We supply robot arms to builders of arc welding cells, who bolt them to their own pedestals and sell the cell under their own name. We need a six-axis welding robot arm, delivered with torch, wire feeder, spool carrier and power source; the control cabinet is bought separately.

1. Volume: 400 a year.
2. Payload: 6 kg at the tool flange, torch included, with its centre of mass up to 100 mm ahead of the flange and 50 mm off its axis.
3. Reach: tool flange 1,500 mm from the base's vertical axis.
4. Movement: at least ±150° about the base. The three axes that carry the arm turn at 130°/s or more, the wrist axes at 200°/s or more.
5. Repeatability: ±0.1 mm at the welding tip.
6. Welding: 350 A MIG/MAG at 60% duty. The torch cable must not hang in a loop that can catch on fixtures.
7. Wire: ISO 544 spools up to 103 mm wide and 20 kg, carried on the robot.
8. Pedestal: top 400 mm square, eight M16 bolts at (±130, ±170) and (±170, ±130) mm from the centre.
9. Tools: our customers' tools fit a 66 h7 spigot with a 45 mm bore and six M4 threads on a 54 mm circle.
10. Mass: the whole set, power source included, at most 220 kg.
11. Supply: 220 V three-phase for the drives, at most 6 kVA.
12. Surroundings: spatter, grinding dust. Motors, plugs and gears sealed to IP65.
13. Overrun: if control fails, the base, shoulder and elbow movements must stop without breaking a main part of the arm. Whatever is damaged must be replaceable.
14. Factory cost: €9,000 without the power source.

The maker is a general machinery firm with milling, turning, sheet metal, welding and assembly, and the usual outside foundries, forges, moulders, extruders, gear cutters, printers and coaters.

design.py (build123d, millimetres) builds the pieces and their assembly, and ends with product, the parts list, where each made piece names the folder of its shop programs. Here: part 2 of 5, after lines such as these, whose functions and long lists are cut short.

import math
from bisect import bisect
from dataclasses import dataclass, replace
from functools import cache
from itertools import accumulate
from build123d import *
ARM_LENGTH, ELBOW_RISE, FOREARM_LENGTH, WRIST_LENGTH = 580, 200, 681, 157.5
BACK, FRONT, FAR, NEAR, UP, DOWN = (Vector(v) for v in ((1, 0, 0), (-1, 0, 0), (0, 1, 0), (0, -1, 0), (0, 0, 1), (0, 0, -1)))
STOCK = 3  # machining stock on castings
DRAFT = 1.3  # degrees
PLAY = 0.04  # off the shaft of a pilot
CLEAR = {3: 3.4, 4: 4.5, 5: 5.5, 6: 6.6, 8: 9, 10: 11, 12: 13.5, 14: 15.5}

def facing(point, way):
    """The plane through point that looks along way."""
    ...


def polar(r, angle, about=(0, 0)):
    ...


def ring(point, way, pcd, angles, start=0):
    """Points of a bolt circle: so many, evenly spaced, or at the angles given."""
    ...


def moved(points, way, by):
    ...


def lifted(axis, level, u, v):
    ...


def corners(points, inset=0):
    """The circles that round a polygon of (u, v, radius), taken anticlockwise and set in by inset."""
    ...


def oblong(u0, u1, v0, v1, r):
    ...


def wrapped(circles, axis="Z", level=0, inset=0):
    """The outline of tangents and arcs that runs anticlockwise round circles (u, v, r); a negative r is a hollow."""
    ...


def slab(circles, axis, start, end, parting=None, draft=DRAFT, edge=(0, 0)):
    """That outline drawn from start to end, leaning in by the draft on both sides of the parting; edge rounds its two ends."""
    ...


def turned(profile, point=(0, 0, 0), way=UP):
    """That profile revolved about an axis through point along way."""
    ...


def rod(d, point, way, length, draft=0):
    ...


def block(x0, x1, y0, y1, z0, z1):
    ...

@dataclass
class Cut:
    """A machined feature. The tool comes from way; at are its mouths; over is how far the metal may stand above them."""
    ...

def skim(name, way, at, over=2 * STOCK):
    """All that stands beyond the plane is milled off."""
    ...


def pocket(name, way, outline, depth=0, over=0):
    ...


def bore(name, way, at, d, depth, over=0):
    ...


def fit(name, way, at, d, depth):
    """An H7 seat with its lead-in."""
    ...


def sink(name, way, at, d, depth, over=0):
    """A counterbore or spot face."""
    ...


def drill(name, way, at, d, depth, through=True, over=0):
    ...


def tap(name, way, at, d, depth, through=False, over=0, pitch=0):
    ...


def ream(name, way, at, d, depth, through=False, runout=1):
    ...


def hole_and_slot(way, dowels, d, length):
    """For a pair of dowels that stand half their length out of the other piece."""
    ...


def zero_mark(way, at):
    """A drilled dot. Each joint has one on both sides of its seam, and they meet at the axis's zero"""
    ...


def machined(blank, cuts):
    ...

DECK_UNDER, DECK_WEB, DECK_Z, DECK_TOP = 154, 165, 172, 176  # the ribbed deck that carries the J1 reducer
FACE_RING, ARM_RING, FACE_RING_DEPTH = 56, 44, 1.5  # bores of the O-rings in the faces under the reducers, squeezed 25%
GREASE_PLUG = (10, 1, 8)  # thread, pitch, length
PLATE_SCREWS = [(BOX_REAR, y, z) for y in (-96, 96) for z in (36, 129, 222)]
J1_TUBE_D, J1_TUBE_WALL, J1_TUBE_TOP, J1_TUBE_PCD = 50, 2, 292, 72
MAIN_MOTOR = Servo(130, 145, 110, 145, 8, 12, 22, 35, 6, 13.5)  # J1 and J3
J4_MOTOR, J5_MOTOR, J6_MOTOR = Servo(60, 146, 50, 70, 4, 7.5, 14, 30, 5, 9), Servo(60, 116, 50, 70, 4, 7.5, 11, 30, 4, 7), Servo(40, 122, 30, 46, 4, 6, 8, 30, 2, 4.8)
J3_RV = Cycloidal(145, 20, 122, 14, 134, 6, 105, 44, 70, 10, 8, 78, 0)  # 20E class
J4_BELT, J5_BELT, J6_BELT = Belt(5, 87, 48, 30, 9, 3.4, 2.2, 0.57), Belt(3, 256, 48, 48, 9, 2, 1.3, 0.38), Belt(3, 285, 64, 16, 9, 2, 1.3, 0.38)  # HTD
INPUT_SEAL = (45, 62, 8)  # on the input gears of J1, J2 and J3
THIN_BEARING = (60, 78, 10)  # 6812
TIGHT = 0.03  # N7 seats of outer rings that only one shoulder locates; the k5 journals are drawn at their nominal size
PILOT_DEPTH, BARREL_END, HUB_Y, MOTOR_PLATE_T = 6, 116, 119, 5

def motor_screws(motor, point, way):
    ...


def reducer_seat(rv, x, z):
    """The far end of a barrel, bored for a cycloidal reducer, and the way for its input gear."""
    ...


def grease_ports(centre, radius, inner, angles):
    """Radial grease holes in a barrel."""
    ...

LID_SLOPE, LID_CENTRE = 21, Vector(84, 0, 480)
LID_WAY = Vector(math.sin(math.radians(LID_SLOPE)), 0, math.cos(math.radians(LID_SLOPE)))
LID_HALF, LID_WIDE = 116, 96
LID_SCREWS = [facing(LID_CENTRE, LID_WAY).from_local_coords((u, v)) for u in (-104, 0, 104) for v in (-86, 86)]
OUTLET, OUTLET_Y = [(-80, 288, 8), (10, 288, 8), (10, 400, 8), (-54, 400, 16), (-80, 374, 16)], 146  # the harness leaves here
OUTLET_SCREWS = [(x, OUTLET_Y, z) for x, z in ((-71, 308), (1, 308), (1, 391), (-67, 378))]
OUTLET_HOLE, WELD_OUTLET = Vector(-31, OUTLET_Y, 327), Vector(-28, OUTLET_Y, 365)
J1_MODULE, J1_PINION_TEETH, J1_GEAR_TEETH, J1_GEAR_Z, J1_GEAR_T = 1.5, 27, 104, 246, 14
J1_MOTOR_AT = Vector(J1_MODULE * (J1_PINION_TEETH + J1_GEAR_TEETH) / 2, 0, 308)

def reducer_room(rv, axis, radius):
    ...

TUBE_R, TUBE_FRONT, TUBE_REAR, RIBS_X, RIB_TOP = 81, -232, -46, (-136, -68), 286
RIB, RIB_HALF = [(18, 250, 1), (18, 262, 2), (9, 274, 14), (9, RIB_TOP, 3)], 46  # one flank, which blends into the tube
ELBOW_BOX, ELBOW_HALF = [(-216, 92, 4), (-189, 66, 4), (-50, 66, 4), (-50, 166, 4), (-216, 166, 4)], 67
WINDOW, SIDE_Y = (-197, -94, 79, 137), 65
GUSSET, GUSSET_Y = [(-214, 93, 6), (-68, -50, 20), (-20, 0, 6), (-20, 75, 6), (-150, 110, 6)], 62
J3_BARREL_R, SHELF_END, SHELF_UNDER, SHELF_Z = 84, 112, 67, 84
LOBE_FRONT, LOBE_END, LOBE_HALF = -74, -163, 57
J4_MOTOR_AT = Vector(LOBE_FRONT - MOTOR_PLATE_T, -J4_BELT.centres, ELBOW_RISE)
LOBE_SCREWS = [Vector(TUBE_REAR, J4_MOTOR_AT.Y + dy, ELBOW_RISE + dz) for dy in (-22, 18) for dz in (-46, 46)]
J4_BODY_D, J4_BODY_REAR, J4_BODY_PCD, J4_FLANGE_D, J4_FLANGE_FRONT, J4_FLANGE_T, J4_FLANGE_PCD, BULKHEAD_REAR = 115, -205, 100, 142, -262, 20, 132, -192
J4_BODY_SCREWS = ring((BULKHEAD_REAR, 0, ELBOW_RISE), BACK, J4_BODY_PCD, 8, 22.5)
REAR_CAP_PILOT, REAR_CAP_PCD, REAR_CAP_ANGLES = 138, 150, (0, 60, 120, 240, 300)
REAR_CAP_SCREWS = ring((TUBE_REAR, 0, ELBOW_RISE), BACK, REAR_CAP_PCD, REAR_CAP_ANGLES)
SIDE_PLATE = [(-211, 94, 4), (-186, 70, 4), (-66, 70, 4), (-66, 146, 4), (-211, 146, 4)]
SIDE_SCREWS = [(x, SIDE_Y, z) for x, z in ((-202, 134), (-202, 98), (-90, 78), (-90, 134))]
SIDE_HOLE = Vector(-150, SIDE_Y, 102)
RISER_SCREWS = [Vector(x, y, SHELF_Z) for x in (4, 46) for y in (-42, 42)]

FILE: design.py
@cache
def elbow_skin():
    axis, front, rear = Vector(0, 0, ELBOW_RISE), TUBE_FRONT - STOCK, TUBE_REAR + STOCK
    with BuildPart() as skin:
        add(turned([(0, front - 2), (TUBE_R, front + 1), (TUBE_R - 0.3, rear - 1), (0, rear + 2)], axis, BACK).rotate(Axis(axis, BACK), -90))
        for x in RIBS_X:
            add(slab(corners([(x + hand * u, v, r) for hand, run in ((1, RIB), (-1, RIB[::-1])) for u, v, r in run]), "Y", -RIB_HALF, RIB_HALF, parting=0))
        add(slab(corners(ELBOW_BOX), "Y", -ELBOW_HALF, SIDE_Y + STOCK, parting=0))
        add(slab(corners(GUSSET), "Y", 0, GUSSET_Y, parting=0, edge=(0, 3)))
        add(turned([(0, -STOCK), (J3_BARREL_R - 0.2, -STOCK), (J3_BARREL_R, 0), (J3_BARREL_R - 2.4, BARREL_END + STOCK), (0, BARREL_END + STOCK)], (0, 0, 0), FAR))
        add(slab(oblong(-60, SHELF_END, SHELF_UNDER, SHELF_Z - 1, 4), "Y", -64, 64, parting=0, draft=1.1, edge=(2, 2)))
        add(slab(oblong(-8, 60, 72, SHELF_Z + STOCK + 1, 3), "Y", -56, 56, parting=0))
        add(slab(oblong(LOBE_FRONT - 5, TUBE_REAR + 5, ELBOW_RISE - LOBE_HALF - 2, ELBOW_RISE + LOBE_HALF + 2, 4), "Y", LOBE_END, -30, parting=-30, edge=(3, 0)))
    return skin.part


@cache
def elbow_rooms():
    """The cores: the J4 tube with the belt lobe, the box with the gusset, and the J3 barrel."""
    axis, seat_r, pilot_r = Vector(0, 0, ELBOW_RISE), J4_BODY_D / 2 - STOCK, REAR_CAP_PILOT / 2 - 2
    with BuildPart() as tube:
        add(turned([(0, TUBE_FRONT - 35), (seat_r, TUBE_FRONT - 33), (seat_r, J4_BODY_REAR - STOCK), (37, J4_BODY_REAR - STOCK), (37, BULKHEAD_REAR + 2), (TUBE_R - 7, BULKHEAD_REAR + 2, 6), (TUBE_R - 7, -80), (pilot_r, -68), (pilot_r, TUBE_REAR + 33), (0, TUBE_REAR + 35)], axis, BACK))
        add(slab(oblong(LOBE_END + 9, -30, ELBOW_RISE - 39, ELBOW_RISE + 39, 24), "X", LOBE_FRONT + 6, TUBE_REAR + 20))
    with BuildPart() as box:
        add(slab(corners(ELBOW_BOX, 8), "Y", -ELBOW_HALF + 8, SIDE_Y - 9, parting=0))
        add(slab(oblong(*WINDOW, 6), "Y", -ELBOW_HALF - 25, -20, parting=-ELBOW_HALF + 10))
        add(slab(oblong(-190, -104, 78, 126, 12), "Y", 20, SIDE_Y + 28, parting=SIDE_Y - 10))
        add(slab(corners([(-174, 42, 4), (-98, -32, 4), (-60, 20, 4), (-60, 68, 4), (-80, 85, 4), (-174, 85, 4)]), "Y", 12, GUSSET_Y - 12))
        add(slab(oblong(-135, -84, 50, 85, 8), "Y", -57, -12))
        add([rod(2 * TUBE_R - 1, axis + FRONT * 240, BACK, 240), rod(2 * J3_BARREL_R - 2, (0, -5, 0), FAR, 100)], mode=Mode.SUBTRACT)
    return tube.part, box.part, reducer_room(J3_RV, Vector(), 56)


@cache
def elbow_casting():
    return elbow_skin() - elbow_rooms()


ELBOW_CUTS = [
    *reducer_seat(J3_RV, 0, 0)[:4],
    pocket("J3 motor face", NEAR, wrapped(oblong(-88, 88, -88, 66, 10), "Y", 0), over=STOCK + 1),
    *reducer_seat(J3_RV, 0, 0)[4:],
    pocket("J4 motor plate face", NEAR, wrapped(oblong(LOBE_FRONT - 22, LOBE_FRONT, ELBOW_RISE - 72, ELBOW_RISE + 72, 10), "Y", -TUBE_R - 2), over=-LOBE_END - TUBE_R),
    pocket("side plate face", FAR, wrapped(corners(SIDE_PLATE[:2] + [(-58, 70, 4), (-58, 150, 4), (-211, 150, 4)]), "Y", SIDE_Y, -8), over=STOCK + 1),
    tap("side plate screws", FAR, SIDE_SCREWS, 4, 9, through=True),
    skim("front of the tube", FRONT, (TUBE_FRONT, 0, 0)),
    fit("J4 reducer seat", FRONT, (TUBE_FRONT, 0, ELBOW_RISE), J4_BODY_D, J4_BODY_REAR - TUBE_FRONT),
    pocket("rear of the tube", BACK, wrapped(oblong(LOBE_END - 8, TUBE_R + 8, ELBOW_RISE - TUBE_R - 6, ELBOW_RISE + TUBE_R + 6, 10), "X", TUBE_REAR), over=2 * STOCK),
    fit("rear cap pilot", BACK, (TUBE_REAR, 0, ELBOW_RISE), REAR_CAP_PILOT, 3),
    bore("way for the motor pulley", BACK, (LOBE_FRONT + 6, J4_MOTOR_AT.Y, ELBOW_RISE), 60, 7),
    sink("J4 reducer screw faces", BACK, J4_BODY_SCREWS, 11, 0, 3),
    drill("J4 reducer screws", BACK, J4_BODY_SCREWS, CLEAR[5], BULKHEAD_REAR - J4_BODY_REAR),
    tap("rear cap screws", BACK, REAR_CAP_SCREWS, 4, 8),
    tap("motor plate and belt cover screws", BACK, LOBE_SCREWS, 4, TUBE_REAR - LOBE_FRONT, through=True),
    pocket("riser pad", UP, wrapped(oblong(-12, 66, -66, 66, 10), "Z", SHELF_Z), over=STOCK + 2),
    tap("riser screws", UP, RISER_SCREWS, 6, 10),
]
J3_PORTS = grease_ports((0, 40, 0), J3_BARREL_R - 1.5, 56, (-15, -115))
ELBOW_MARKS = [zero_mark(BACK, (J3_BARREL_R - 2, BARREL_END - 6, 0)), zero_mark(UP, (TUBE_FRONT + 6, 0, ELBOW_RISE + TUBE_R))]


def make_elbow():
    return machined(elbow_casting(), ELBOW_CUTS + J3_PORTS + ELBOW_MARKS)


# ================================================================ forearm
WRIST_X = -FOREARM_LENGTH
BEAM = [(WRIST_X, 0, 55), (-396, -3, -18), (-352, -30, 25), (-301, -39, 16), (-308, 129, 16), (-395, 20, 120)]
BEAM_INNER, BEAM_RIM, BEAM_WALL, COVER_OUT, COVER_WALL = 77, 120, 6, 137, 4
MOTOR_BOX, MOTOR_BOX_END = [(-430, 21, 14), (-289, 21, 14), (-294, 143, 16), (-430, 134, 16)], -60
COLLAR_REAR, COLLAR_FRONT, COLLAR_BORE = TUBE_FRONT - 2, -296, 50
LEDGE_Y, BELT_ANGLE, PLATE_SCREW_Z = 98, 14.8, (36, 122)
J5_MOTOR_AT = lifted("Y", LEDGE_Y, *polar(J5_BELT.centres, BELT_ANGLE, (WRIST_X, 0)))
J6_MOTOR_AT = lifted("Y", LEDGE_Y, *polar(J6_BELT.centres, BELT_ANGLE, (WRIST_X, 0)))
J5_PLATE_SCREWS = [Vector(J5_MOTOR_AT.X + dx, LEDGE_Y, z) for dx in (-17, 17) for z in PLATE_SCREW_Z]
J6_PLATE_SCREWS = [Vector(J6_MOTOR_AT.X + dx, LEDGE_Y, z) for dx in (-9, 9) for z in PLATE_SCREW_Z]
COVER_SCREWS = [Vector(x, BEAM_RIM, z) for x, z in ((-301, 136), (-461, 117), (-658, 57), (-633, -36), (-440, 14), (-294, -45))]
# flat hollow strain wave unit of size 20
J5_FLANGE_D, J5_FLANGE_T, J5_PCD, J5_BODY_D, J5_BODY_L, J5_SEAT_Y, J5_OUTPUT_D, J5_OUTPUT_Y = 96, 8, 87, 78, 13, 87, 74, 73
J5_CASE_SCREWS = ring((WRIST_X, J5_SEAT_Y, 0), NEAR, J5_PCD, 8, 22.5)
J4_FLANGE_SCREWS = ring((J4_FLANGE_FRONT, 0, 0), BACK, J4_FLANGE_PCD, 12, 15)
FRONT_BUSH_D, FRONT_BUSH_T = 118, 7.5
LOBE_FLOOR, CLIP_REACH, CLIP_RIM, CLIP_TAB = 45, 14, 2.5, 2  # P-clips: from the bundle to the screw, band with its lining, both tabs
FOREARM_CLIP = Vector(-334, LOBE_FLOOR, -2)
SPARE_GLANDS = [Vector(-293.5, 60, z) for z in (88, 110)]


@cache
def forearm_body():
    """Beam, motor box and lobe: all that draws toward the near side."""
    rim = BEAM_RIM + STOCK
    with BuildPart() as body:
        add(slab(BEAM, "Y", BEAM_INNER, rim, parting=rim, edge=(5, 0)))
        add(slab(corners(MOTOR_BOX), "Y", MOTOR_BOX_END, 90, parting=90, draft=1.1, edge=(10, 0)))
        add(slab(oblong(-372, -288, -52, 40, 18), "Y", 38, 90, parting=90, edge=(6, 0)))
        with BuildPart(mode=Mode.PRIVATE) as blend:
            add(slab(corners([(-462, 26, 3), (-415, 26, 3), (-415, 131, 3), (-462, 118, 3)]), "Y", BEAM_INNER - 30, BEAM_INNER + 2, parting=BEAM_INNER + 2))
            add(rod(64, (-461, BEAM_INNER - 31.5, 0), UP, 150), mode=Mode.SUBTRACT)
        add(blend.part)
    return body.part


@cache
def forearm_skin():
    return forearm_body() + turned([(0, COLLAR_FRONT - 2), (TUBE_R, COLLAR_FRONT, 2), (TUBE_R, COLLAR_REAR + STOCK), (0, COLLAR_REAR + STOCK + 2)], (0, 0, 0), BACK)


@cache
def forearm_rooms():
    """The cores: belt case with motor box, and the collar."""
    with BuildPart() as case:
        add(slab([(u, v, r - BEAM_WALL - 1) for u, v, r in BEAM], "Y", BEAM_INNER + BEAM_WALL, BEAM_RIM + 30, parting=BEAM_RIM))
        add(slab(oblong(-364, -296, -44, 14, 10), "Y", LOBE_FLOOR, 90))
        add(slab(oblong(-432, -270, 21, 160, 6), "Y", 70, LEDGE_Y + STOCK), mode=Mode.SUBTRACT)
        add(rod(104, (WRIST_X, 70, 0), FAR, J5_SEAT_Y + J5_BODY_L - 70), mode=Mode.SUBTRACT)
        add([rod(14, (p.X, 70, p.Z), FAR, BEAM_RIM + STOCK - 70) for p in COVER_SCREWS], mode=Mode.SUBTRACT)
        add(slab(corners(MOTOR_BOX, 7), "Y", MOTOR_BOX_END + BEAM_WALL, LEDGE_Y - 10, parting=90, draft=1.1, edge=(6, 0)))
        add([slab(oblong(-415, -303, 42, 116, 8), "Y", 80, LEDGE_Y + 10), rod(J5_BODY_D - 2 * STOCK, (WRIST_X, BEAM_RIM, 0), NEAR, 70, DRAFT)])
        # ways for the wrist's leads: from the collar to the lobe, on to the motor box, and past the ledge for J5's plugs
        add([slab(oblong(LOBE_FLOOR + 0.5, 63, -28, 0, 5), "X", -304, -279), slab(oblong(-357, -331, LOBE_FLOOR + 0.5, 63, 5), "Z", 8, 34)])
        add(slab(oblong(J5_MOTOR_AT.X - 10, J5_MOTOR_AT.X + 11, 29, 50, 5), "Y", 80, LEDGE_Y + 10))
    with BuildPart() as collar:
        recess = J4_FLANGE_D / 2 - STOCK
        add(turned([(0, COLLAR_FRONT - 6), (COLLAR_BORE / 2 - STOCK, COLLAR_FRONT - 6), (COLLAR_BORE / 2 - STOCK, COLLAR_FRONT + 8), (55, COLLAR_FRONT + 8, 4), (56, J4_FLANGE_FRONT + STOCK), (recess, J4_FLANGE_FRONT + STOCK), (recess, COLLAR_REAR + 33), (0, COLLAR_REAR + 35)], (0, 0, 0), BACK))
    return case.part, collar.part


@cache
def forearm_casting():
    return forearm_skin() - forearm_rooms()


FOREARM_CUTS = [
    skim("cover face", FAR, (0, BEAM_RIM, 0)),
    pocket("motor ledge", FAR, wrapped(corners([(-426, 24, 8), (-301, 24, 8), (-301, 130, 10), (-412, 130, 8), (-426, 125, 8)]), "Y", LEDGE_Y), over=STOCK + 1),
    tap("cover screws", FAR, COVER_SCREWS, 4, 8),
    tap("motor plate screws", FAR, J5_PLATE_SCREWS + J6_PLATE_SCREWS, 4, 8),
    bore("room for the J5 flange", NEAR, (WRIST_X, BEAM_INNER, 0), J5_FLANGE_D + 1, J5_SEAT_Y - BEAM_INNER, 1),
    fit("J5 reducer seat", NEAR, (WRIST_X, J5_SEAT_Y, 0), J5_BODY_D, J5_BODY_L + 1),
    tap("J5 reducer screws", NEAR, J5_CASE_SCREWS, 3, J5_BODY_L, through=True),
    skim("rear of the collar", BACK, (COLLAR_REAR, 0, 0)),
    fit("J4 flange seat", BACK, (COLLAR_REAR, 0, 0), J4_FLANGE_D, COLLAR_REAR - J4_FLANGE_FRONT),
    bore("front bush seat", BACK, (J4_FLANGE_FRONT, 0, 0), FRONT_BUSH_D, FRONT_BUSH_T),
    bore("torch cable way", BACK, (COLLAR_FRONT + 9, 0, 0), COLLAR_BORE - 8, 12),
    tap("J4 flange screws", BACK, J4_FLANGE_SCREWS, 5, 11),
    sink("spare gland faces", BACK, SPARE_GLANDS, 18, 0, 3),
    tap("spare glands", BACK, SPARE_GLANDS, 12, 8, through=True, pitch=1.5),
]
CASE_DRAIN = drill("drain of the belt case", NEAR, (-334, 38, -34), 5, 8, over=1)
COLLAR_HOLES = drill("open screw holes", BACK, [p for p in J4_FLANGE_SCREWS if p.Y < -60 or p.Y < 20 and p.Z < 0], 4.2, J4_FLANGE_FRONT - COLLAR_FRONT + 1)
FOREARM_JIG = [
    COLLAR_HOLES,
    tap("clip screw", FAR, FOREARM_CLIP, 5, 7, through=True, over=1),
    zero_mark(UP, (COLLAR_REAR - 6, 0, TUBE_R)),
    zero_mark(FRONT, (WRIST_X - BEAM[0][2] + 1, BEAM_INNER + 8, 0)),
]


def make_forearm():
    return machined(forearm_casting(), [*FOREARM_CUTS, CASE_DRAIN, *FOREARM_JIG])


COVER_SEAT = BEAM_RIM + 10


@cache
def cover_skin():
    return slab(BEAM, "Y", BEAM_RIM - STOCK, COVER_OUT, parting=BEAM_RIM - STOCK, draft=2, edge=(0, 6))


@cache
def cover_rooms():
    rim = BEAM_RIM - STOCK
    with BuildPart() as room:
        add(slab([(u, v, r - COVER_WALL - 0.5) for u, v, r in BEAM], "Y", rim - 16, COVER_OUT - COVER_WALL, parting=rim, draft=3, edge=(0, 3)))
        add([rod(15, (p.X, COVER_OUT, p.Z), NEAR, 40) for p in COVER_SCREWS], mode=Mode.SUBTRACT)
    return room.part


@cache
def cover_casting():
    return cover_skin() - cover_rooms()


COVER_CUTS = [
    skim("rim", NEAR, (0, BEAM_RIM, 0)),
    sink("screw notches", FAR, moved(COVER_SCREWS, FAR, COVER_OUT - BEAM_RIM), 9, COVER_OUT - COVER_SEAT, 1),
    drill("screw holes", FAR, moved(COVER_SCREWS, FAR, COVER_SEAT - BEAM_RIM), CLEAR[4], COVER_SEAT - BEAM_RIM),
]


def make_forearm_cover():
    return machined(cover_casting(), COVER_CUTS)


# ================================================================ wrist body, drawn about the wrist centre
CHEEK_R, CHEEK_IN, CHEEK_BACK, WRIST_PARTING, BULGE_R, BULGE_TOP = 52, 45, 75, -92, 22, 50
J6_HOUSING_R, J6_ROOF, J6_MOUTH = 60, -66, -128
CHEEK_PCD, CHEEK_ANGLES, CHEEK_SEAT = 64, (-40, -20, 0, 20, 40, 140, 160, 180, 200, 220), 50
CHEEK_SCREWS = ring((0, CHEEK_SEAT, 0), NEAR, CHEEK_PCD, CHEEK_ANGLES)
J6_MODULE, J6_PINION_TEETH, J6_GEAR_TEETH, J6_SHIFT = 1, 14, 84, 0.3
UPRIGHT_Y = J6_MODULE * (J6_PINION_TEETH + J6_GEAR_TEETH) / 2
J6_BEARING, J6_BEARING_Z, CHAMBER_TOP, TOP_SEAL, LOW_SEAL = (70, 100, 13), -126, -84, (50, 62, 5), (80, 92, 5)
LOW_BEARING, LOW_BEARING_Z, TOP_BEARING, TOP_BEARING_Z = (12, 28, 8), -76, (12, 32, 10), 22  # 6001 and 6201
PINION_FOOT, PLUG_THREAD, PLUG_PITCH, PLUG_LENGTH, QUILL_FLANGE, QUILL_Y = -109, 35, 1.5, 9, 34, 70
BEVEL_FLOOR, LOW_SEAT_TOP, SHIM = -11, -54, (22, 28, 0.5)  # the shim under the lower bearing is picked for 0.02 of backlash in the bevels
RETAINER_PCD = 109
RETAINER_SCREWS = ring((0, 0, J6_MOUTH), DOWN, RETAINER_PCD, 8, 22.5)


@cache
def wrist_skin():
    low, foot = J6_MOUTH - STOCK, WRIST_PARTING
    with BuildPart() as skin:
        add(slab([(0, 0, CHEEK_R), (-CHEEK_R + 1, foot, 3), (CHEEK_R - 1, foot, 3)], "Y", CHEEK_IN - 3, CHEEK_BACK + 6))
        add(slab(oblong(-70, 70, CHEEK_IN - 2, CHEEK_BACK + 5, 4), "Z", foot - 4, 60, parting=foot, draft=1.1), mode=Mode.INTERSECT)
        add(turned([(0, low), (J6_HOUSING_R - 0.4, low), (J6_HOUSING_R + 0.5, foot), (J6_HOUSING_R, J6_ROOF, 2), (0, J6_ROOF)]))
        add(turned([(0, low + 10), (17, low + 10, 4), (18, foot), (BULGE_R + 2, foot), (BULGE_R - 0.8, BULGE_TOP + STOCK), (0, BULGE_TOP + STOCK)], (0, UPRIGHT_Y, 0)))
    return skin.part


@cache
def wrist_rooms():
    return turned([(0, J6_MOUTH - 30), (45, J6_MOUTH - 30), (47, J6_MOUTH - STOCK), (47, J6_BEARING_Z + 10), (43, J6_BEARING_Z + 10), (43, CHAMBER_TOP - STOCK), (23, CHAMBER_TOP - STOCK), (23, J6_ROOF), (22, J6_ROOF + 15), (0, J6_ROOF + 15)])


@cache
def wrist_casting():
    return wrist_skin() - wrist_rooms()


def upright(z):
    return Vector(0, UPRIGHT_Y, z)


WRIST_CUTS = [
    skim("mouth of the J6 housing", DOWN, (0, 0, J6_MOUTH)),
    fit("J6 bearing seat", DOWN, (0, 0, J6_MOUTH), J6_BEARING[1], J6_BEARING_Z + J6_BEARING[2] - J6_MOUTH),
    bore("gear chamber", DOWN, (0, 0, J6_BEARING_Z + J6_BEARING[2]), 92, CHAMBER_TOP - J6_BEARING_Z - J6_BEARING[2]),
    fit("top seal seat", DOWN, (0, 0, CHAMBER_TOP), TOP_SEAL[1], TOP_SEAL[2]),
    bore("cable way", DOWN, (0, 0, CHAMBER_TOP + TOP_SEAL[2]), TOP_SEAL[0] + 2, J6_ROOF - CHAMBER_TOP - TOP_SEAL[2] + 0.5),
    tap("retainer screws", DOWN, RETAINER_SCREWS, 3, 7),
    skim("top of the bulge", UP, upright(BULGE_TOP)),
    bore("core of the plug's thread", UP, upright(BULGE_TOP), PLUG_THREAD - PLUG_PITCH, PLUG_LENGTH + 6),
    fit("bevel chamber and top bearing seat", UP, upright(BULGE_TOP - PLUG_LENGTH - 6), TOP_BEARING[1], BULGE_TOP - PLUG_LENGTH - 6 - BEVEL_FLOOR),
    Cut("thread", "plug", UP, [upright(BULGE_TOP)], PLUG_THREAD, PLUG_LENGTH + 1, pitch=PLUG_PITCH),
    bore("way for the lower bearing", UP, upright(BEVEL_FLOOR), LOW_BEARING[1] + 2.5, BEVEL_FLOOR - LOW_SEAT_TOP),
    fit("lower bearing seat", UP, upright(LOW_SEAT_TOP), LOW_BEARING[1], LOW_SEAT_TOP - LOW_BEARING_Z + SHIM[2]),
    sink("pinion chamber", UP, upright(LOW_BEARING_Z - SHIM[2]), 20, LOW_BEARING_Z - PINION_FOOT + 1),
    skim("back of the cheek", FAR, (0, CHEEK_BACK, 0)),
    fit("J5 output pilot", FAR, (0, CHEEK_BACK, 0), J5_OUTPUT_D, CHEEK_BACK - J5_OUTPUT_Y),
    fit("quill seat", FAR, (0, J5_OUTPUT_Y, 0), QUILL_FLANGE, J5_OUTPUT_Y - QUILL_Y),
    sink("way for the bevel pinion", FAR, (0, QUILL_Y, 0), 20, 13),
    sink("screw heads", NEAR, CHEEK_SCREWS, 8, 0, 16),
    drill("screw holes", NEAR, CHEEK_SCREWS, CLEAR[4], J5_OUTPUT_Y - CHEEK_SEAT),
]
J6_PORT = [tap("grease port", BACK, (J6_HOUSING_R + 0.5, 0, CHAMBER_TOP - 10), GREASE_PLUG[0], 15, through=True, over=2, pitch=GREASE_PLUG[1])]
WRIST_MARKS = [zero_mark(FRONT, (-CHEEK_R, CHEEK_BACK - 6, 0)), zero_mark(FRONT, (-J6_HOUSING_R, 0, J6_MOUTH + 20))]


def make_wrist_body():
    return machined(wrist_casting(), WRIST_CUTS + J6_PORT + WRIST_MARKS)


# ================================================================ teeth, plates and rings
def involute(module, teeth, shift, backlash):
    """Radius and half angle of a tooth's flank at its root, at the start of the involute, halfway up and at its tip."""
    pitch, inv = module * teeth / 2, lambda a: math.tan(a) - a
    base, root, tip = pitch * math.cos(math.radians(20)), pitch - module * (1.25 - shift), pitch + module * (1 + shift)
    half = lambda r: (module * (math.pi / 2 + 2 * shift * math.tan(math.radians(20))) - backlash) / (2 * pitch) + inv(math.radians(20)) - inv(math.acos(min(base / r, 1)))
    start = max(base, root)
    return [(r, math.degrees(half(r))) for r in (root, start, (start + tip) / 2, tip)]


BACKLASH = 0.05  # a wheel, times the module


def spur(module, teeth, z0, z1, shift=0):
    root, start, middle, tip = involute(module, teeth, shift, BACKLASH * module)
    edges = []
    for k in range(teeth):
        at = lambda point, hand, step=0: polar(point[0], 360 * (k + step) / teeth + hand * point[1])
        edges += [Edge.make_three_point_arc(*(at(p, hand) for p in (start, middle, tip))) for hand in (-1, 1)]
        edges += [Edge.make_line(at(tip, -1), at(tip, 1)), Edge.make_line(at(root, 1), at(root, -1, 1))]
        edges += [Edge.make_line(at(root, hand), at(start, hand)) for hand in (-1, 1) if start[0] > root[0]]
    return Solid.extrude(Face(Wire(edges)).translate((0, 0, z0)), (0, 0, z1 - z0))


def grooves(belt, teeth, z0, z1):
    """The round-bottomed grooves of a toothed pulley."""
    rim = belt.radius(teeth) - belt.under
    groove = slab([(rim - belt.depth + belt.groove / 2, 0, belt.groove / 2), (rim + 2, 0, belt.groove / 2)], "Z", z0, z1)
    return [groove.rotate(Axis.Z, 360 * k / teeth) for k in range(teeth)]


def plate(outline, thickness, holes=(), cutouts=()):
    """A flat piece on z = 0; holes are (points, diameter)."""
    with BuildPart() as flat:
        with BuildSketch():
            add(Face(wrapped(outline)))
            for places, d in holes:
                with Locations(*places):
                    Circle(d / 2, mode=Mode.SUBTRACT)
            for cutout in cutouts:
                add(Face(wrapped(cutout)), mode=Mode.SUBTRACT)
        extrude(amount=thickness)
    return flat.part


def flat_xz(places, about=(0, 0, 0)):
    return [(p[0] - about[0], p[2] - about[2]) for p in map(tuple, places)]


def flat_yz(places):
    return [tuple(p)[1:] for p in places]


def on_top(places, z):
    return [Vector(u, v, z) for u, v in places]


def revolved(profile, cuts=(), less=()):
    with BuildPart() as piece:
        add(turned(profile))
        for solids in [*(cut.solids() for cut in cuts), *([less] if less else [])]:
            add(solids, mode=Mode.SUBTRACT)
    return piece.part


def sleeve(inner, outer, z0, z1):
    return [(inner / 2, z0), (outer / 2, z0), (outer / 2, z1), (inner / 2, z1)]


ORIGIN = Vector()
COVER_T, PANEL_T = 2, 4  # flat covers, connector plate


# ================================================================ base and turret: plates, tube, pinion
PANEL = (-105, 105, 27, 231)
# place, cut-out and screw pitch of the bulkhead housings: size 24B for power, 10B for the encoders
POWER_PORT, ENCODER_PORT = ((0, 188), (112, 35), (130, 32)), ((41, 136), (65, 35), (83, 32))
MULTIPOLE_SCREWS = [(y + a * across / 2, z + b * up / 2) for (y, z), _, (across, up) in (POWER_PORT, ENCODER_PORT) for a in (-1, 1) for b in (-1, 1)]
SOCKET_AT, SOCKET_D = [(-66, 65), (0, 65), (66, 65)], 24  # welding current, feeder control, gas
BOARD_AT, BOARD_SIZE, BOARD_T, BOARD_LIFT = (-42, 122), (70, 36), 1.6, 8
BOARD_R, BOARD_BATTERY_X, BOARD_OUTPUT_Y = 3, 30, -12  # its corners and its two plugs
XH_PITCH, PH_PITCH = 2.5, 2  # the cells have JST XH plugs and the encoders' lead a JST PH, so that neither fits the other's socket
BOARD_HOLES = [(a * 31, b * 14) for a in (-1, 1) for b in (-1, 1)]
BOARD_POSTS = [(BOARD_AT[0] + u, BOARD_AT[1] + v) for u, v in BOARD_HOLES]
BATTERY_AT, BATTERY_PITCH = (42, 98), 66
BATTERY_SCREWS = [(BATTERY_AT[0] + a * BATTERY_PITCH / 2, BATTERY_AT[1]) for a in (-1, 1)]
PANEL_TAPS = [tap("connector screws", UP, on_top(MULTIPOLE_SCREWS, PANEL_T), 4, PANEL_T, through=True), tap("board posts and battery", UP, on_top(BOARD_POSTS + BATTERY_SCREWS, PANEL_T), 3, PANEL_T, through=True)]


def panel_blank():
    return plate(oblong(*PANEL, 8), PANEL_T, [(flat_yz(PLATE_SCREWS), CLEAR[5]), (SOCKET_AT, SOCKET_D + 0.5)], [oblong(y - w / 2, y + w / 2, z - h / 2, z + h / 2, 3) for (y, z), (w, h), _ in (POWER_PORT, ENCODER_PORT)])


def make_connector_plate():
    return machined(panel_blank(), PANEL_TAPS)


def make_battery_board():
    return plate(oblong(-BOARD_SIZE[0] / 2, BOARD_SIZE[0] / 2, -BOARD_SIZE[1] / 2, BOARD_SIZE[1] / 2, BOARD_R), BOARD_T, [(BOARD_HOLES, 3.2)])


def make_turret_lid():
    places = [tuple(facing(LID_CENTRE, LID_WAY).to_local_coords(p))[:2] for p in LID_SCREWS]
    return plate(oblong(-LID_HALF, LID_HALF, -LID_WIDE, LID_WIDE, 10), COVER_T, [(places, CLEAR[4])])


BIG_GLAND, SMALL_GLAND, SPARE_GLAND, GLAND_THREAD = (32, 36, 26), (25, 30, 24), (12, 14, 19), 8  # thread, across flats and height; length of thread


def make_outlet_plate():
    return plate(corners([(u, max(v, 301), r) for u, v, r in OUTLET], 2), COVER_T, [(flat_xz(OUTLET_SCREWS), CLEAR[4]), (flat_xz([OUTLET_HOLE]), BIG_GLAND[0] + 0.5), (flat_xz([WELD_OUTLET]), SMALL_GLAND[0] + 0.5)])


def make_side_plate():
    return plate(corners(SIDE_PLATE), COVER_T, [(flat_xz(SIDE_SCREWS), CLEAR[4]), (flat_xz([SIDE_HOLE]), SMALL_GLAND[0] + 0.5)])


J1_COLLAR = [(J1_TUBE_D / 2 + 0.03, FACE_RING_DEPTH, 0.5), (FACE_RING / 2 + 2, FACE_RING_DEPTH), (FACE_RING / 2 + 2, 0), (43, 0, 0.5), (43, 5), (29, 5), (29, 14, 0.5), (J1_TUBE_D / 2 + 0.03, 14, 0.5)]
J1_COLLAR_CUTS = [drill("screw holes", UP, ring((0, 0, 5), UP, J1_TUBE_PCD, 4, 45), CLEAR[4], 5)]
J1_TUBE_LENGTH = J1_TUBE_TOP - DECK_UNDER + 14
J1_TUBE = [(*p, 0.7) for p in sleeve(J1_TUBE_D - 2 * J1_TUBE_WALL, J1_TUBE_D, 0, J1_TUBE_LENGTH)]


def make_j1_tube_collar():
    return revolved(J1_COLLAR, J1_COLLAR_CUTS)


def make_j1_cable_tube():
    return revolved(J1_TUBE)


KEY_PLAY = 0.3  # over the back of a key
J1_PINION_L, J1_PINION_FACE, J1_PINION_LAND, J1_PINION_SCREW_Z, SEALING_CAP = 57, 16, 46, 37, (30, 4)
J1_PINION_R = J1_MODULE * (J1_PINION_TEETH / 2 + 1)
END_WASHER, J1_SHAFT_END = (6.6, 25, 3), J1_MOTOR_AT.Z - MAIN_MOTOR.reach - J1_GEAR_Z + 1  # the pinion hangs on a washer that is screwed to the shaft's end

J1_PINION = [(11, J1_SHAFT_END), (13, J1_SHAFT_END), (13, SEALING_CAP[1]), (SEALING_CAP[0] / 2, SEALING_CAP[1]), (SEALING_CAP[0] / 2, 0, 0.5), (J1_PINION_R, 0), (J1_PINION_R, J1_PINION_FACE), (18, J1_PINION_FACE), (18, J1_PINION_LAND - 2), (J1_PINION_R, J1_PINION_LAND - 2),
             (INPUT_SEAL[0] / 2, J1_PINION_LAND), (INPUT_SEAL[0] / 2, J1_PINION_L, 0.5), (11, J1_PINION_L, 0.5)]
J1_PINION_CUTS = [tap("set screw", BACK, (18, 0, J1_PINION_SCREW_Z), 5, 7, through=True)]


def keyway(width, top, z0, z1):
    return block(0, top, -width / 2, width / 2, z0, z1)


def motor_keyway(motor, z0, z1):
    return keyway(motor.key, motor.key_top + KEY_PLAY, z0, z1)


def make_j1_pinion():
    gaps = rod(60, ORIGIN, UP, J1_PINION_FACE) - spur(J1_MODULE, J1_PINION_TEETH, 0, J1_PINION_FACE)
    return revolved(J1_PINION, J1_PINION_CUTS, [gaps, motor_keyway(MAIN_MOTOR, 0, J1_PINION_L)])


# ================================================================ J4 drive
J4_INPUT_D, J4_INPUT_END, J4_INPUT_PCD, J4_BORE, J4_BELT_X = 54, -197, 45, 36, -53.5
J4_RIM = J4_BELT.radius(J4_BELT.driven) - J4_BELT.under
J4_TEETH_FROM, J4_TEETH_TO, J4_TUBE_SHOULDER = (x - J4_INPUT_END for x in (J4_BELT_X - 5, J4_BELT_X + 5, TUBE_REAR))
DRIVE_TUBE = [(J4_INPUT_D / 2, -3, 0.5), (30, -3, 0.5), (30, J4_TEETH_FROM), (J4_RIM, J4_TEETH_FROM), (J4_RIM, J4_TEETH_TO), (32.5, J4_TEETH_TO), (32.5, J4_TUBE_SHOULDER), (THIN_BEARING[0] / 2, J4_TUBE_SHOULDER),
              (THIN_BEARING[0] / 2, J4_TUBE_SHOULDER + 10, 0.5), (27, J4_TUBE_SHOULDER + 10, 0.5), (27, 6), (18.5, 6), (18.5, 0), (J4_INPUT_D / 2, 0)]
DRIVE_TUBE_CUTS = [drill("screw holes", DOWN, ring(ORIGIN, DOWN, J4_INPUT_PCD, 6), CLEAR[4], 6)]


def make_j4_drive_tube():
    return revolved(DRIVE_TUBE, DRIVE_TUBE_CUTS, grooves(J4_BELT, J4_BELT.driven, J4_TEETH_FROM, J4_TEETH_TO))


J4_TUBE_D, J4_TUBE_WALL, J4_TUBE_LENGTH, REAR_CAP_T, REAR_CAP_H, BUSH_PCD = 34, 1.5, 243, 4, 18, 48
# the rear cap slides over its bearing (H7), and two jacking screws draw it off
REAR_CAP = [(THIN_BEARING[1] / 2, -2, 0.5), (REAR_CAP_PILOT / 2 - PLAY / 2, -2, 0.5), (REAR_CAP_PILOT / 2 - PLAY / 2, 0), (80, 0), (80, REAR_CAP_T, 1), (46, REAR_CAP_T), (46, REAR_CAP_H, 2),
            (J4_TUBE_D / 2 + 0.2, REAR_CAP_H, 0.5), (J4_TUBE_D / 2 + 0.2, 11), (36, 11), (36, 10), (THIN_BEARING[1] / 2, 10)]
REAR_CAP_CUTS = [drill("screw holes", UP, ring((0, 0, REAR_CAP_T), UP, REAR_CAP_PCD, REAR_CAP_ANGLES), CLEAR[4], REAR_CAP_T), tap("jacking holes", UP, ring((0, 0, REAR_CAP_T), UP, REAR_CAP_PCD, 2, 90), 4, REAR_CAP_T, through=True),
                 tap("bush screws", UP, ring((0, 0, REAR_CAP_H), UP, BUSH_PCD, 4, 45), 3, 7, through=True)]
J4_TUBE = [(*p, 0.5) for p in sleeve(J4_TUBE_D - 2 * J4_TUBE_WALL, J4_TUBE_D, 0, J4_TUBE_LENGTH)]
J4_BUSH = [(J4_TUBE_D / 2 + 0.12, 0, 0.3), (29, 0), (29, 5, 1), (J4_TUBE_D / 2 + 0.12, 5, 0.3)]
J4_BUSH_CUTS = [drill("screw holes", UP, ring((0, 0, 5), UP, BUSH_PCD, 4, 45), CLEAR[3], 5)]
# the front bush turns with the forearm: it holds the fixed tube off the reducer's shaft, and its lip keeps the leads off the tube's edge
FRONT_BUSH = [(15, 0, 2), (FRONT_BUSH_D / 2 - 0.05, 0, 0.5), (FRONT_BUSH_D / 2 - 0.05, FRONT_BUSH_T), (J4_TUBE_D / 2 + 0.15, FRONT_BUSH_T, 0.7), (J4_TUBE_D / 2 + 0.15, 3), (15, 3)]


def make_j4_rear_cap():
    return revolved(REAR_CAP, REAR_CAP_CUTS)


def make_j4_tube_flange():
    return revolved(J4_BUSH, J4_BUSH_CUTS)


def make_j4_front_bush():
    return revolved(FRONT_BUSH)


def make_j4_cable_tube():
    return revolved(J4_TUBE)


def make_j4_belt_cover():
    outline = oblong(LOBE_END + 1, -58, ELBOW_RISE - LOBE_HALF + 1, ELBOW_RISE + LOBE_HALF - 1, 4)
    return plate(outline, COVER_T, [(flat_yz(LOBE_SCREWS), CLEAR[4]), ([(0, ELBOW_RISE)], 161)])


def motor_plate(motor, outline, slots):
    """The motor's pilot hole and slots in which the plate slides to tension the belt."""
    return plate(outline, MOTOR_PLATE_T, [([(0, 0)], motor.pilot + 0.3)], [[(u - 2, v, CLEAR[4] / 2), (u + 2, v, CLEAR[4] / 2)] for u, v in slots])


def motor_taps(motor):
    return [tap("motor screws", UP, motor_screws(motor, (0, 0, MOTOR_PLATE_T), UP), motor.screw, MOTOR_PLATE_T, through=True)]


def j4_plate_blank():
    return motor_plate(J4_MOTOR, oblong(-33, 31, -54, 54, 4), [(p.Y - J4_MOTOR_AT.Y, p.Z - ELBOW_RISE) for p in LOBE_SCREWS])


def wrist_plate_blank(motor, at, screws, half, corner):
    return motor_plate(motor, oblong(-half, half, PLATE_SCREW_Z[0] - 8 - at.Z, PLATE_SCREW_Z[1] + 6.5 - at.Z, corner), flat_xz(screws, tuple(at)))


def j5_plate_blank():
    return wrist_plate_blank(J5_MOTOR, J5_MOTOR_AT, J5_PLATE_SCREWS, 30.5, 5)


def j6_plate_blank():
    return wrist_plate_blank(J6_MOTOR, J6_MOTOR_AT, J6_PLATE_SCREWS, 21, 8)


def make_j4_motor_plate():
    return machined(j4_plate_blank(), motor_taps(J4_MOTOR))


def make_j5_motor_plate():
    return machined(j5_plate_blank(), motor_taps(J5_MOTOR))


def make_j6_motor_plate():
    return machined(j6_plate_blank(), motor_taps(J6_MOTOR))


# ================================================================ J5 and J6 drive
J5_INPUT_D, J5_INPUT_END, J5_INPUT_PCD, J5_BORE, J5_BELT_Y, J6_BELT_Y = 34, 107, 27.5, 21, 110, 124
J5_RIM, J6_RIM = (b.radius(b.driven) - b.under for b in (J5_BELT, J6_BELT))
J5_TEETH, J6_TEETH = (-1.8, 7.8), (4.2, 13.8)
J5_PULLEY = [(J5_INPUT_D / 2, J5_TEETH[0], 0.3), (J5_RIM, J5_TEETH[0]), (J5_RIM, J5_TEETH[1]), (17.5, J5_TEETH[1]), (17.5, 5), (10.75, 5), (10.75, 0), (J5_INPUT_D / 2, 0)]
J5_PULLEY_CUTS = [drill("screw holes", UP, ring((0, 0, 5), UP, J5_INPUT_PCD, 6), CLEAR[3], 5)]
QUILL_END, QUILL_D, CROSS_BEARING, CROSS_BEARING_Y = 115, 20, (8, 16, 5), 74
J6_PULLEY = [(4, 0, 0.3), (6, 0), (6, 0.6), (9, 0.6), (9, J6_TEETH[0]), (J6_RIM, J6_TEETH[0]), (J6_RIM, J6_TEETH[1]), (24, J6_TEETH[1]), (24, 9), (4, 9, 0.3)]
CROSS_KEY_W, CROSS_KEY_L, CROSS_KEY_Y = 2, 8, 119.5


def make_j5_pulley():
    return revolved(J5_PULLEY, J5_PULLEY_CUTS, grooves(J5_BELT, J5_BELT.driven, *J5_TEETH))


def make_j6_pulley():
    return revolved(J6_PULLEY, less=[*grooves(J6_BELT, J6_BELT.driven, *J6_TEETH), keyway(CROSS_KEY_W, 5, 0, 9)])


# heights of the quill and the cross shaft are y of the wrist
CROSS_COLLAR = (CROSS_BEARING_Y + CROSS_BEARING[2], QUILL_END - CROSS_BEARING[2])
QUILL_SEAT = (CROSS_BEARING[1] - TIGHT / 2) / 2
QUILL = [(QUILL_SEAT, QUILL_Y, 0.4), (QUILL_FLANGE / 2 - PLAY / 2, QUILL_Y, 0.4), (QUILL_FLANGE / 2 - PLAY / 2, J5_OUTPUT_Y), (QUILL_D / 2, J5_OUTPUT_Y), (QUILL_D / 2, QUILL_END, 0.4), (QUILL_SEAT, QUILL_END, 0.3), (QUILL_SEAT, CROSS_COLLAR[1]), (7, CROSS_COLLAR[1]), (7, CROSS_COLLAR[0]), (QUILL_SEAT, CROSS_COLLAR[0])]
CROSS_NOSE, CROSS_END, CROSS_THREAD, CROSS_PIN_Y = 60.5, 131.5, 124, 70
CROSS_SHAFT = [(0, CROSS_NOSE), (3, CROSS_NOSE, 0.3), (3, CROSS_BEARING_Y), (4, CROSS_BEARING_Y, 0.3), (4, CROSS_COLLAR[0]), (5, CROSS_COLLAR[0]), (5, CROSS_COLLAR[1]), (4, CROSS_COLLAR[1]), (4, CROSS_END, 0.7), (0, CROSS_END)]
CROSS_KEY_OUTLINE = [(0, CROSS_KEY_Y + a * (CROSS_KEY_L - CROSS_KEY_W) / 2, CROSS_KEY_W / 2) for a in (-1, 1)]
CROSS_CUTS = [pocket("keyseat", BACK, wrapped(CROSS_KEY_OUTLINE, "X", 4), 1.2), ream("pin hole", BACK, (3, 0, CROSS_PIN_Y), 2, 6, through=True)]


def make_quill():
    return revolved(QUILL)


def make_cross_shaft():
    return revolved(CROSS_SHAFT, CROSS_CUTS)


# heights of the pieces from here to the torch are z of the wrist
BEVEL_MODULE, BEVEL_TEETH, BEVEL_FACE, BEVEL_BACKLASH, WHEEL_TOE, WHEEL_PIN_Z = 1, (15, 30), 5, 0.02, 5.5, 16
J6_PINION_R = J6_MODULE * (J6_PINION_TEETH / 2 + 1 + J6_SHIFT)
SHAFT_TOP, PINION_TOP = TOP_BEARING_Z + TOP_BEARING[2] + 1, LOW_BEARING_Z - 14
PINION_SHAFT = [(0, PINION_FOOT), (J6_PINION_R, PINION_FOOT, 0.8), (J6_PINION_R, PINION_TOP), (5.9, PINION_TOP), (5.9, LOW_BEARING_Z - 3), (7.5, LOW_BEARING_Z - 3), (7.5, LOW_BEARING_Z), (6, LOW_BEARING_Z), (6, SHAFT_TOP, 0.5), (0, SHAFT_TOP)]
PINION_SHAFT_CUTS = [ream("pin hole", BACK, (6, 0, WHEEL_PIN_Z), 3, 12, through=True), tap("puller thread", UP, (0, 0, SHAFT_TOP), 6, 8)]
SPACER = sleeve(12.2, 15, LOW_BEARING_Z + LOW_BEARING[2], WHEEL_TOE)
PLUG_FOOT = TOP_BEARING_Z + TOP_BEARING[2]
PLUG = [(13, PLUG_FOOT), (15.8, PLUG_FOOT, 0.4), (15.8, BULGE_TOP - PLUG_LENGTH), (PLUG_THREAD / 2, BULGE_TOP - PLUG_LENGTH, 0.9), (PLUG_THREAD / 2, BULGE_TOP, 0.9), (0, BULGE_TOP), (0, BULGE_TOP - 8), (13, BULGE_TOP - 8)]
PLUG_CUTS = [drill("pin spanner holes", UP, ring((0, 0, BULGE_TOP), UP, 22, 2), 4, 4, through=False)]


def make_pinion_shaft():
    return revolved(PINION_SHAFT, PINION_SHAFT_CUTS, [rod(30, (0, 0, PINION_FOOT), UP, PINION_TOP - PINION_FOOT) - spur(J6_MODULE, J6_PINION_TEETH, PINION_FOOT, PINION_TOP, J6_SHIFT)])


def make_bearing_spacer():
    return revolved(SPACER)


def make_bearing_plug():
    return revolved(PLUG, PLUG_CUTS)


TOOL_BORE, TOOL_PCD, TOOL_SPIGOT, FLANGE_D, FLANGE_PCD, FLANGE_RECESS = 45, 54, 66, 94, 86, 70
FLANGE_BACK, RIM_FACE, STEP_FACE = (-WRIST_LENGTH + h for h in (11.5, 6, 3))
TOOL_FLANGE = [(TOOL_BORE / 2, -WRIST_LENGTH, 0.5), (TOOL_SPIGOT / 2 - 0.01, -WRIST_LENGTH, 0.5), (TOOL_SPIGOT / 2 - 0.01, STEP_FACE), (39, STEP_FACE, 0.4), (39, RIM_FACE), (FLANGE_D / 2, RIM_FACE, 0.5), (FLANGE_D / 2, FLANGE_BACK, 0.4),
               (FLANGE_RECESS / 2, FLANGE_BACK, 0.4), (FLANGE_RECESS / 2, FLANGE_BACK - 3), (TOOL_BORE / 2, FLANGE_BACK - 3)]
FLANGE_SCREWS, TOOL_SCREWS = ring((0, 0, RIM_FACE), DOWN, FLANGE_PCD, 6, 30), ring((0, 0, -WRIST_LENGTH), DOWN, TOOL_PCD, 6, 30)
TOOL_FLANGE_CUTS = [drill("rim holes", DOWN, FLANGE_SCREWS, CLEAR[4], FLANGE_BACK - RIM_FACE), tap("tool screws", DOWN, TOOL_SCREWS, 4, 8.5, through=True)]
GEAR_SEAT, GEAR_FROM, GEAR_TO, GEAR_PCD, SPINDLE_TOP = J6_BEARING_Z + J6_BEARING[2], -108, -98, 60, -72
NIP = 0.15  # ring gear and retainer stand so far off their faces, and clamp the bearing's rings
SPINDLE = [(TOOL_BORE / 2, FLANGE_BACK - 2.8, 0.5), (FLANGE_RECESS / 2 - PLAY / 2, FLANGE_BACK - 2.8, 0.5), (FLANGE_RECESS / 2 - PLAY / 2, FLANGE_BACK), (FLANGE_D / 2, FLANGE_BACK, 0.4), (FLANGE_D / 2, FLANGE_BACK + 6, 0.5), (LOW_SEAL[0] / 2, FLANGE_BACK + 6),
           (LOW_SEAL[0] / 2, J6_BEARING_Z, 0.5), (J6_BEARING[0] / 2, J6_BEARING_Z), (J6_BEARING[0] / 2, GEAR_SEAT - NIP, 0.5), (TOP_SEAL[0] / 2, GEAR_SEAT - NIP), (TOP_SEAL[0] / 2, SPINDLE_TOP, 0.8), (TOOL_BORE / 2, SPINDLE_TOP, 0.8)]
SPINDLE_CUTS = [tap("flange screws", DOWN, moved(FLANGE_SCREWS, UP, FLANGE_BACK - RIM_FACE), 4, 6, through=True), tap("gear screws", UP, ring((0, 0, GEAR_SEAT - NIP), UP, GEAR_PCD, 6), 4, 9)]
SPINDLE_MARK = zero_mark(FRONT, (-FLANGE_D / 2, 0, FLANGE_BACK + 3))
J6_GEAR_R = J6_MODULE * (J6_GEAR_TEETH / 2 + 1 - J6_SHIFT)
RING_GEAR = [(TOP_SEAL[0] / 2 + 0.02, GEAR_SEAT, 0.5), (40, GEAR_SEAT, 0.5), (40, GEAR_FROM), (J6_GEAR_R, GEAR_FROM), (J6_GEAR_R, GEAR_TO), (TOP_SEAL[0] / 2 + 0.02, GEAR_TO, 0.5)]
GEAR_SCREWS = ring((0, 0, GEAR_TO - 4.5), UP, GEAR_PCD, 6)
SPRING_D, SPRING_WIRE, SPRING_FITTED, SPRING_FREE, SPRING_R, SPRING_ANGLES = 6, 1, 12, 14.3, 32.5, (30, 150, 270)
SHOULDER_SCREW, SCISSOR_TWIST = (5.5, 6, 5), math.degrees(2 * BACKLASH / J6_GEAR_TEETH)  # DIN 923 M4: shoulder, its length, length of thread
SCISSOR_TOP = GEAR_TO + SHOULDER_SCREW[1] - 0.1
SCISSOR_SCREWS = ring((0, 0, GEAR_TO), UP, 2 * SPRING_R, 3, 90)
SCISSOR = [(TOP_SEAL[0] / 2 + 0.03, GEAR_TO, 0.3), (J6_GEAR_R, GEAR_TO), (J6_GEAR_R, SCISSOR_TOP), (TOP_SEAL[0] / 2 + 0.03, SCISSOR_TOP, 0.3)]


def spring_pockets(way):
    """One half of each spring's window: the spring bears on one end in the ring gear, and on the other in the scissor gear."""
    end = SPRING_FITTED / 2 - SPRING_R * math.radians(SCISSOR_TWIST)
    outline = oblong(SPRING_R - 4.5, SPRING_R + 4.5, *sorted((-end * way.Z, (end + 1.5) * way.Z)), 1.5)
    return [pocket("spring window", way, wrapped(outline, "Z", GEAR_TO).rotate(Axis.Z, a), SPRING_D / 2 + 0.2) for a in SPRING_ANGLES]


RING_GEAR_CUTS = [*spring_pockets(UP), sink("screw heads", UP, GEAR_SCREWS, 7.5, 0, 4.5), drill("screw holes", UP, GEAR_SCREWS, CLEAR[4], GEAR_TO - 4.5 - GEAR_SEAT), tap("shoulder screws", UP, SCISSOR_SCREWS, 4, 7)]
SCISSOR_CUTS = [*spring_pockets(DOWN), drill("shoulder screws", DOWN, SCISSOR_SCREWS, SHOULDER_SCREW[0] + 0.5, SCISSOR_TOP - GEAR_TO)]
RETAINER_FOOT = J6_MOUTH - 8
RETAINER = [(LOW_SEAL[1] / 2, RETAINER_FOOT, 0.4), (J6_HOUSING_R - 0.5, RETAINER_FOOT, 1), (J6_HOUSING_R - 0.5, J6_MOUTH - NIP), (J6_BEARING[1] / 2 - PLAY / 2, J6_MOUTH - NIP), (J6_BEARING[1] / 2 - PLAY / 2, J6_BEARING_Z, 0.4), (44, J6_BEARING_Z), (44, RETAINER_FOOT + LOW_SEAL[2]), (LOW_SEAL[1] / 2, RETAINER_FOOT + LOW_SEAL[2])]
RETAINER_CUTS = [drill("screw holes", DOWN, moved(RETAINER_SCREWS, DOWN, 8), CLEAR[3], 8)]


def make_tool_flange():
    return revolved(TOOL_FLANGE, TOOL_FLANGE_CUTS)


def make_j6_spindle():
    return revolved(SPINDLE, [*SPINDLE_CUTS, SPINDLE_MARK])


def j6_tooth_gaps(z0, z1):
    return rod(100, (0, 0, z0), UP, z1 - z0) - spur(J6_MODULE, J6_GEAR_TEETH, z0, z1, -J6_SHIFT)


def make_ring_gear():
    return revolved(RING_GEAR, RING_GEAR_CUTS, [j6_tooth_gaps(GEAR_FROM, GEAR_TO)])


def make_scissor_gear():
    return revolved(SCISSOR, SCISSOR_CUTS, [j6_tooth_gaps(GEAR_TO, SCISSOR_TOP)])


def make_bearing_retainer():
    return revolved(RETAINER, RETAINER_CUTS)


# ================================================================ torch mount
DISC_FOOT, TORCH_BLOCK, TORCH_BLOCK_Z, LEG_X, LEG_HALF, LEG_SCREW_Y = -168, 22, (-252, -218), (31, 46), 16, 9
TORCH_PAD = 28  # the leg's foot ends here, outside the disc's screws
TORCH_DISC = [(20, DISC_FOOT, 0.5), (47, DISC_FOOT, 1), (47, -WRIST_LENGTH + 2, 0.5), (TOOL_SPIGOT / 2 + 0.015, -WRIST_LENGTH + 2, 0.4), (TOOL_SPIGOT / 2 + 0.015, -WRIST_LENGTH), (20, -WRIST_LENGTH, 0.5)]
LEG_TOP_SCREWS = [Vector(sum(LEG_X) / 2, y, DISC_FOOT + 7) for y in (-LEG_SCREW_Y, LEG_SCREW_Y)]
LEG_FOOT_SCREWS = [Vector(LEG_X[1] - 5, y, -233) for y in (-LEG_SCREW_Y, LEG_SCREW_Y)]
# two dowels in each end of the leg fix the tool point: one goes into a hole, the other into a slot
LEG_DOWEL, TORCH_DOWEL = (3, 12), (4, 14)
LEG_DOWELS, TORCH_DOWELS = [Vector(sum(LEG_X) / 2 + dx, 0, DISC_FOOT) for dx in (-4, 4)], [Vector(TORCH_PAD, 0, z) for z in (-225, -243)]
TORCH_DISC_CUTS = [drill("flange screws", DOWN, moved(TOOL_SCREWS, DOWN, -WRIST_LENGTH - DISC_FOOT), CLEAR[4], -WRIST_LENGTH - DISC_FOOT), sink("screw heads", UP, LEG_TOP_SCREWS, 8, 0, 6), drill("leg screws", UP, LEG_TOP_SCREWS, CLEAR[4], 7),
                   *hole_and_slot(DOWN, LEG_DOWELS, *LEG_DOWEL)]
LEG = [(TORCH_PAD, -252, 1), (35, -252, 2), (LEG_X[1], -241, 3), (LEG_X[1], DISC_FOOT, 1), (LEG_X[0], DISC_FOOT, 1), (LEG_X[0], -211, 8), (TORCH_PAD, -218, 1)]
LEG_CUTS = [tap("disc screws", UP, moved(LEG_TOP_SCREWS, DOWN, 7), 4, 10), sink("screw heads", BACK, LEG_FOOT_SCREWS, 8, 0, 5), drill("torch screws", BACK, LEG_FOOT_SCREWS, CLEAR[4], LEG_X[1] - 5 - TORCH_PAD),
            ream("disc dowels", UP, LEG_DOWELS, LEG_DOWEL[0], LEG_DOWEL[1] / 2), ream("torch dowels", FRONT, TORCH_DOWELS, TORCH_DOWEL[0], TORCH_DOWEL[1] / 2)]


def make_torch_disc():
    return revolved(TORCH_DISC, TORCH_DISC_CUTS)


def make_torch_leg():
    return machined(slab(corners(LEG), "Y", -LEG_HALF, LEG_HALF), LEG_CUTS)


# ================================================================ wire feeder, drawn in the elbow's frame
RISER, RISER_TOP, SHELF_T = (-38, 58, -56, 56), 104, 8
SHELF_SCREWS = [Vector(x, y, RISER_TOP) for x in (-24, 25) for y in (-20, 20)]
RISER_CUTS = [sink("screw heads", UP, moved(RISER_SCREWS, UP, 12), 11, 0, RISER_TOP - SHELF_Z - 12), drill("screw holes", UP, moved(RISER_SCREWS, UP, 12), CLEAR[6], 12), tap("shelf screws", UP, SHELF_SCREWS, 6, 14)]
FEEDER_X, FEEDER_Y, FEEDER_Z, FEEDER_BEVEL, SHEET, BEND_R = (10, 268), (-96, 72), (RISER_TOP + SHELF_T, 306), 24, 1.5, 1.5
FEEDER_MID = sum(FEEDER_Y) / 2
WALL_Y, WALL_TOP = (FEEDER_Y[0] + SHEET + 0.5, FEEDER_Y[1] - SHEET), FEEDER_Z[1] - SHEET - 0.5
FLOOR_SCREWS = [(x, y) for x in (66, 220) for y in (-48, 48)]
DRIVE_SCREWS = [(98, -26), (140, -26), (182, -26), (182, 2)]
POST_SIDE, POST_Z, POST_SCREW_Z, COVER_SCREW_Z = 12, (121, 278), (155, 245), (137, 263)
POST_X = (FEEDER_X[0] + SHEET + POST_SIDE / 2, FEEDER_X[1] - SHEET - POST_SIDE / 2)
POST_Y = WALL_Y[1] - POST_SIDE / 2
FEEDER_CLIP = Vector(FEEDER_X[0], POST_Y, ELBOW_RISE - CLIP_REACH)
FEEDER_OUTLET, CONDUIT_Z, CONDUIT_THREAD, FEEDER_INLET = 50, 172, 16, Vector(FEEDER_X[0], -24, 138)
HINGE_X, HINGE_PITCH, HINGE_SPAN, HINGE_AXIS_Z = (62, 208), 30, 16, FEEDER_Z[1] + 5
LATCH_AT, LATCH_CUT, LATCH_PITCH, LATCH_THROW, TONGUE_Y = Vector(140, FEEDER_Y[0], 147), (26, 40), 52, 8, FEEDER_Y[0] + 9
SHELF_HOLES = [drill("riser screws", UP, moved(SHELF_SCREWS, UP, SHELF_T - RISER_TOP), CLEAR[6], SHELF_T)]
SHELF_TAPS = [tap("feeder screws", UP, on_top(FLOOR_SCREWS + DRIVE_SCREWS, SHELF_T), 6, SHELF_T, through=True)]
POST_CUTS = [tap("wall screws", BACK, [(POST_SIDE / 2, 0, z) for z in POST_SCREW_Z], 4, POST_SIDE, through=True), tap("cover screws", FAR, [(0, POST_SIDE / 2, z) for z in COVER_SCREW_Z], 4, POST_SIDE, through=True),
             tap("clip screw", BACK, (POST_SIDE / 2, 0, FEEDER_CLIP.Z), 5, POST_SIDE, through=True)]


def make_feeder_riser():
    return machined(slab(oblong(*RISER, 5), "Z", SHELF_Z, RISER_TOP), RISER_CUTS)


def shelf_blank():
    return plate(oblong(RISER[0], 238, -66, 66, 6), SHELF_T)


def make_feeder_shelf():
    return machined(shelf_blank(), SHELF_HOLES + SHELF_TAPS)


def make_feeder_post():
    return machined(block(-POST_SIDE / 2, POST_SIDE / 2, -POST_SIDE / 2, POST_SIDE / 2, *POST_Z), POST_CUTS)
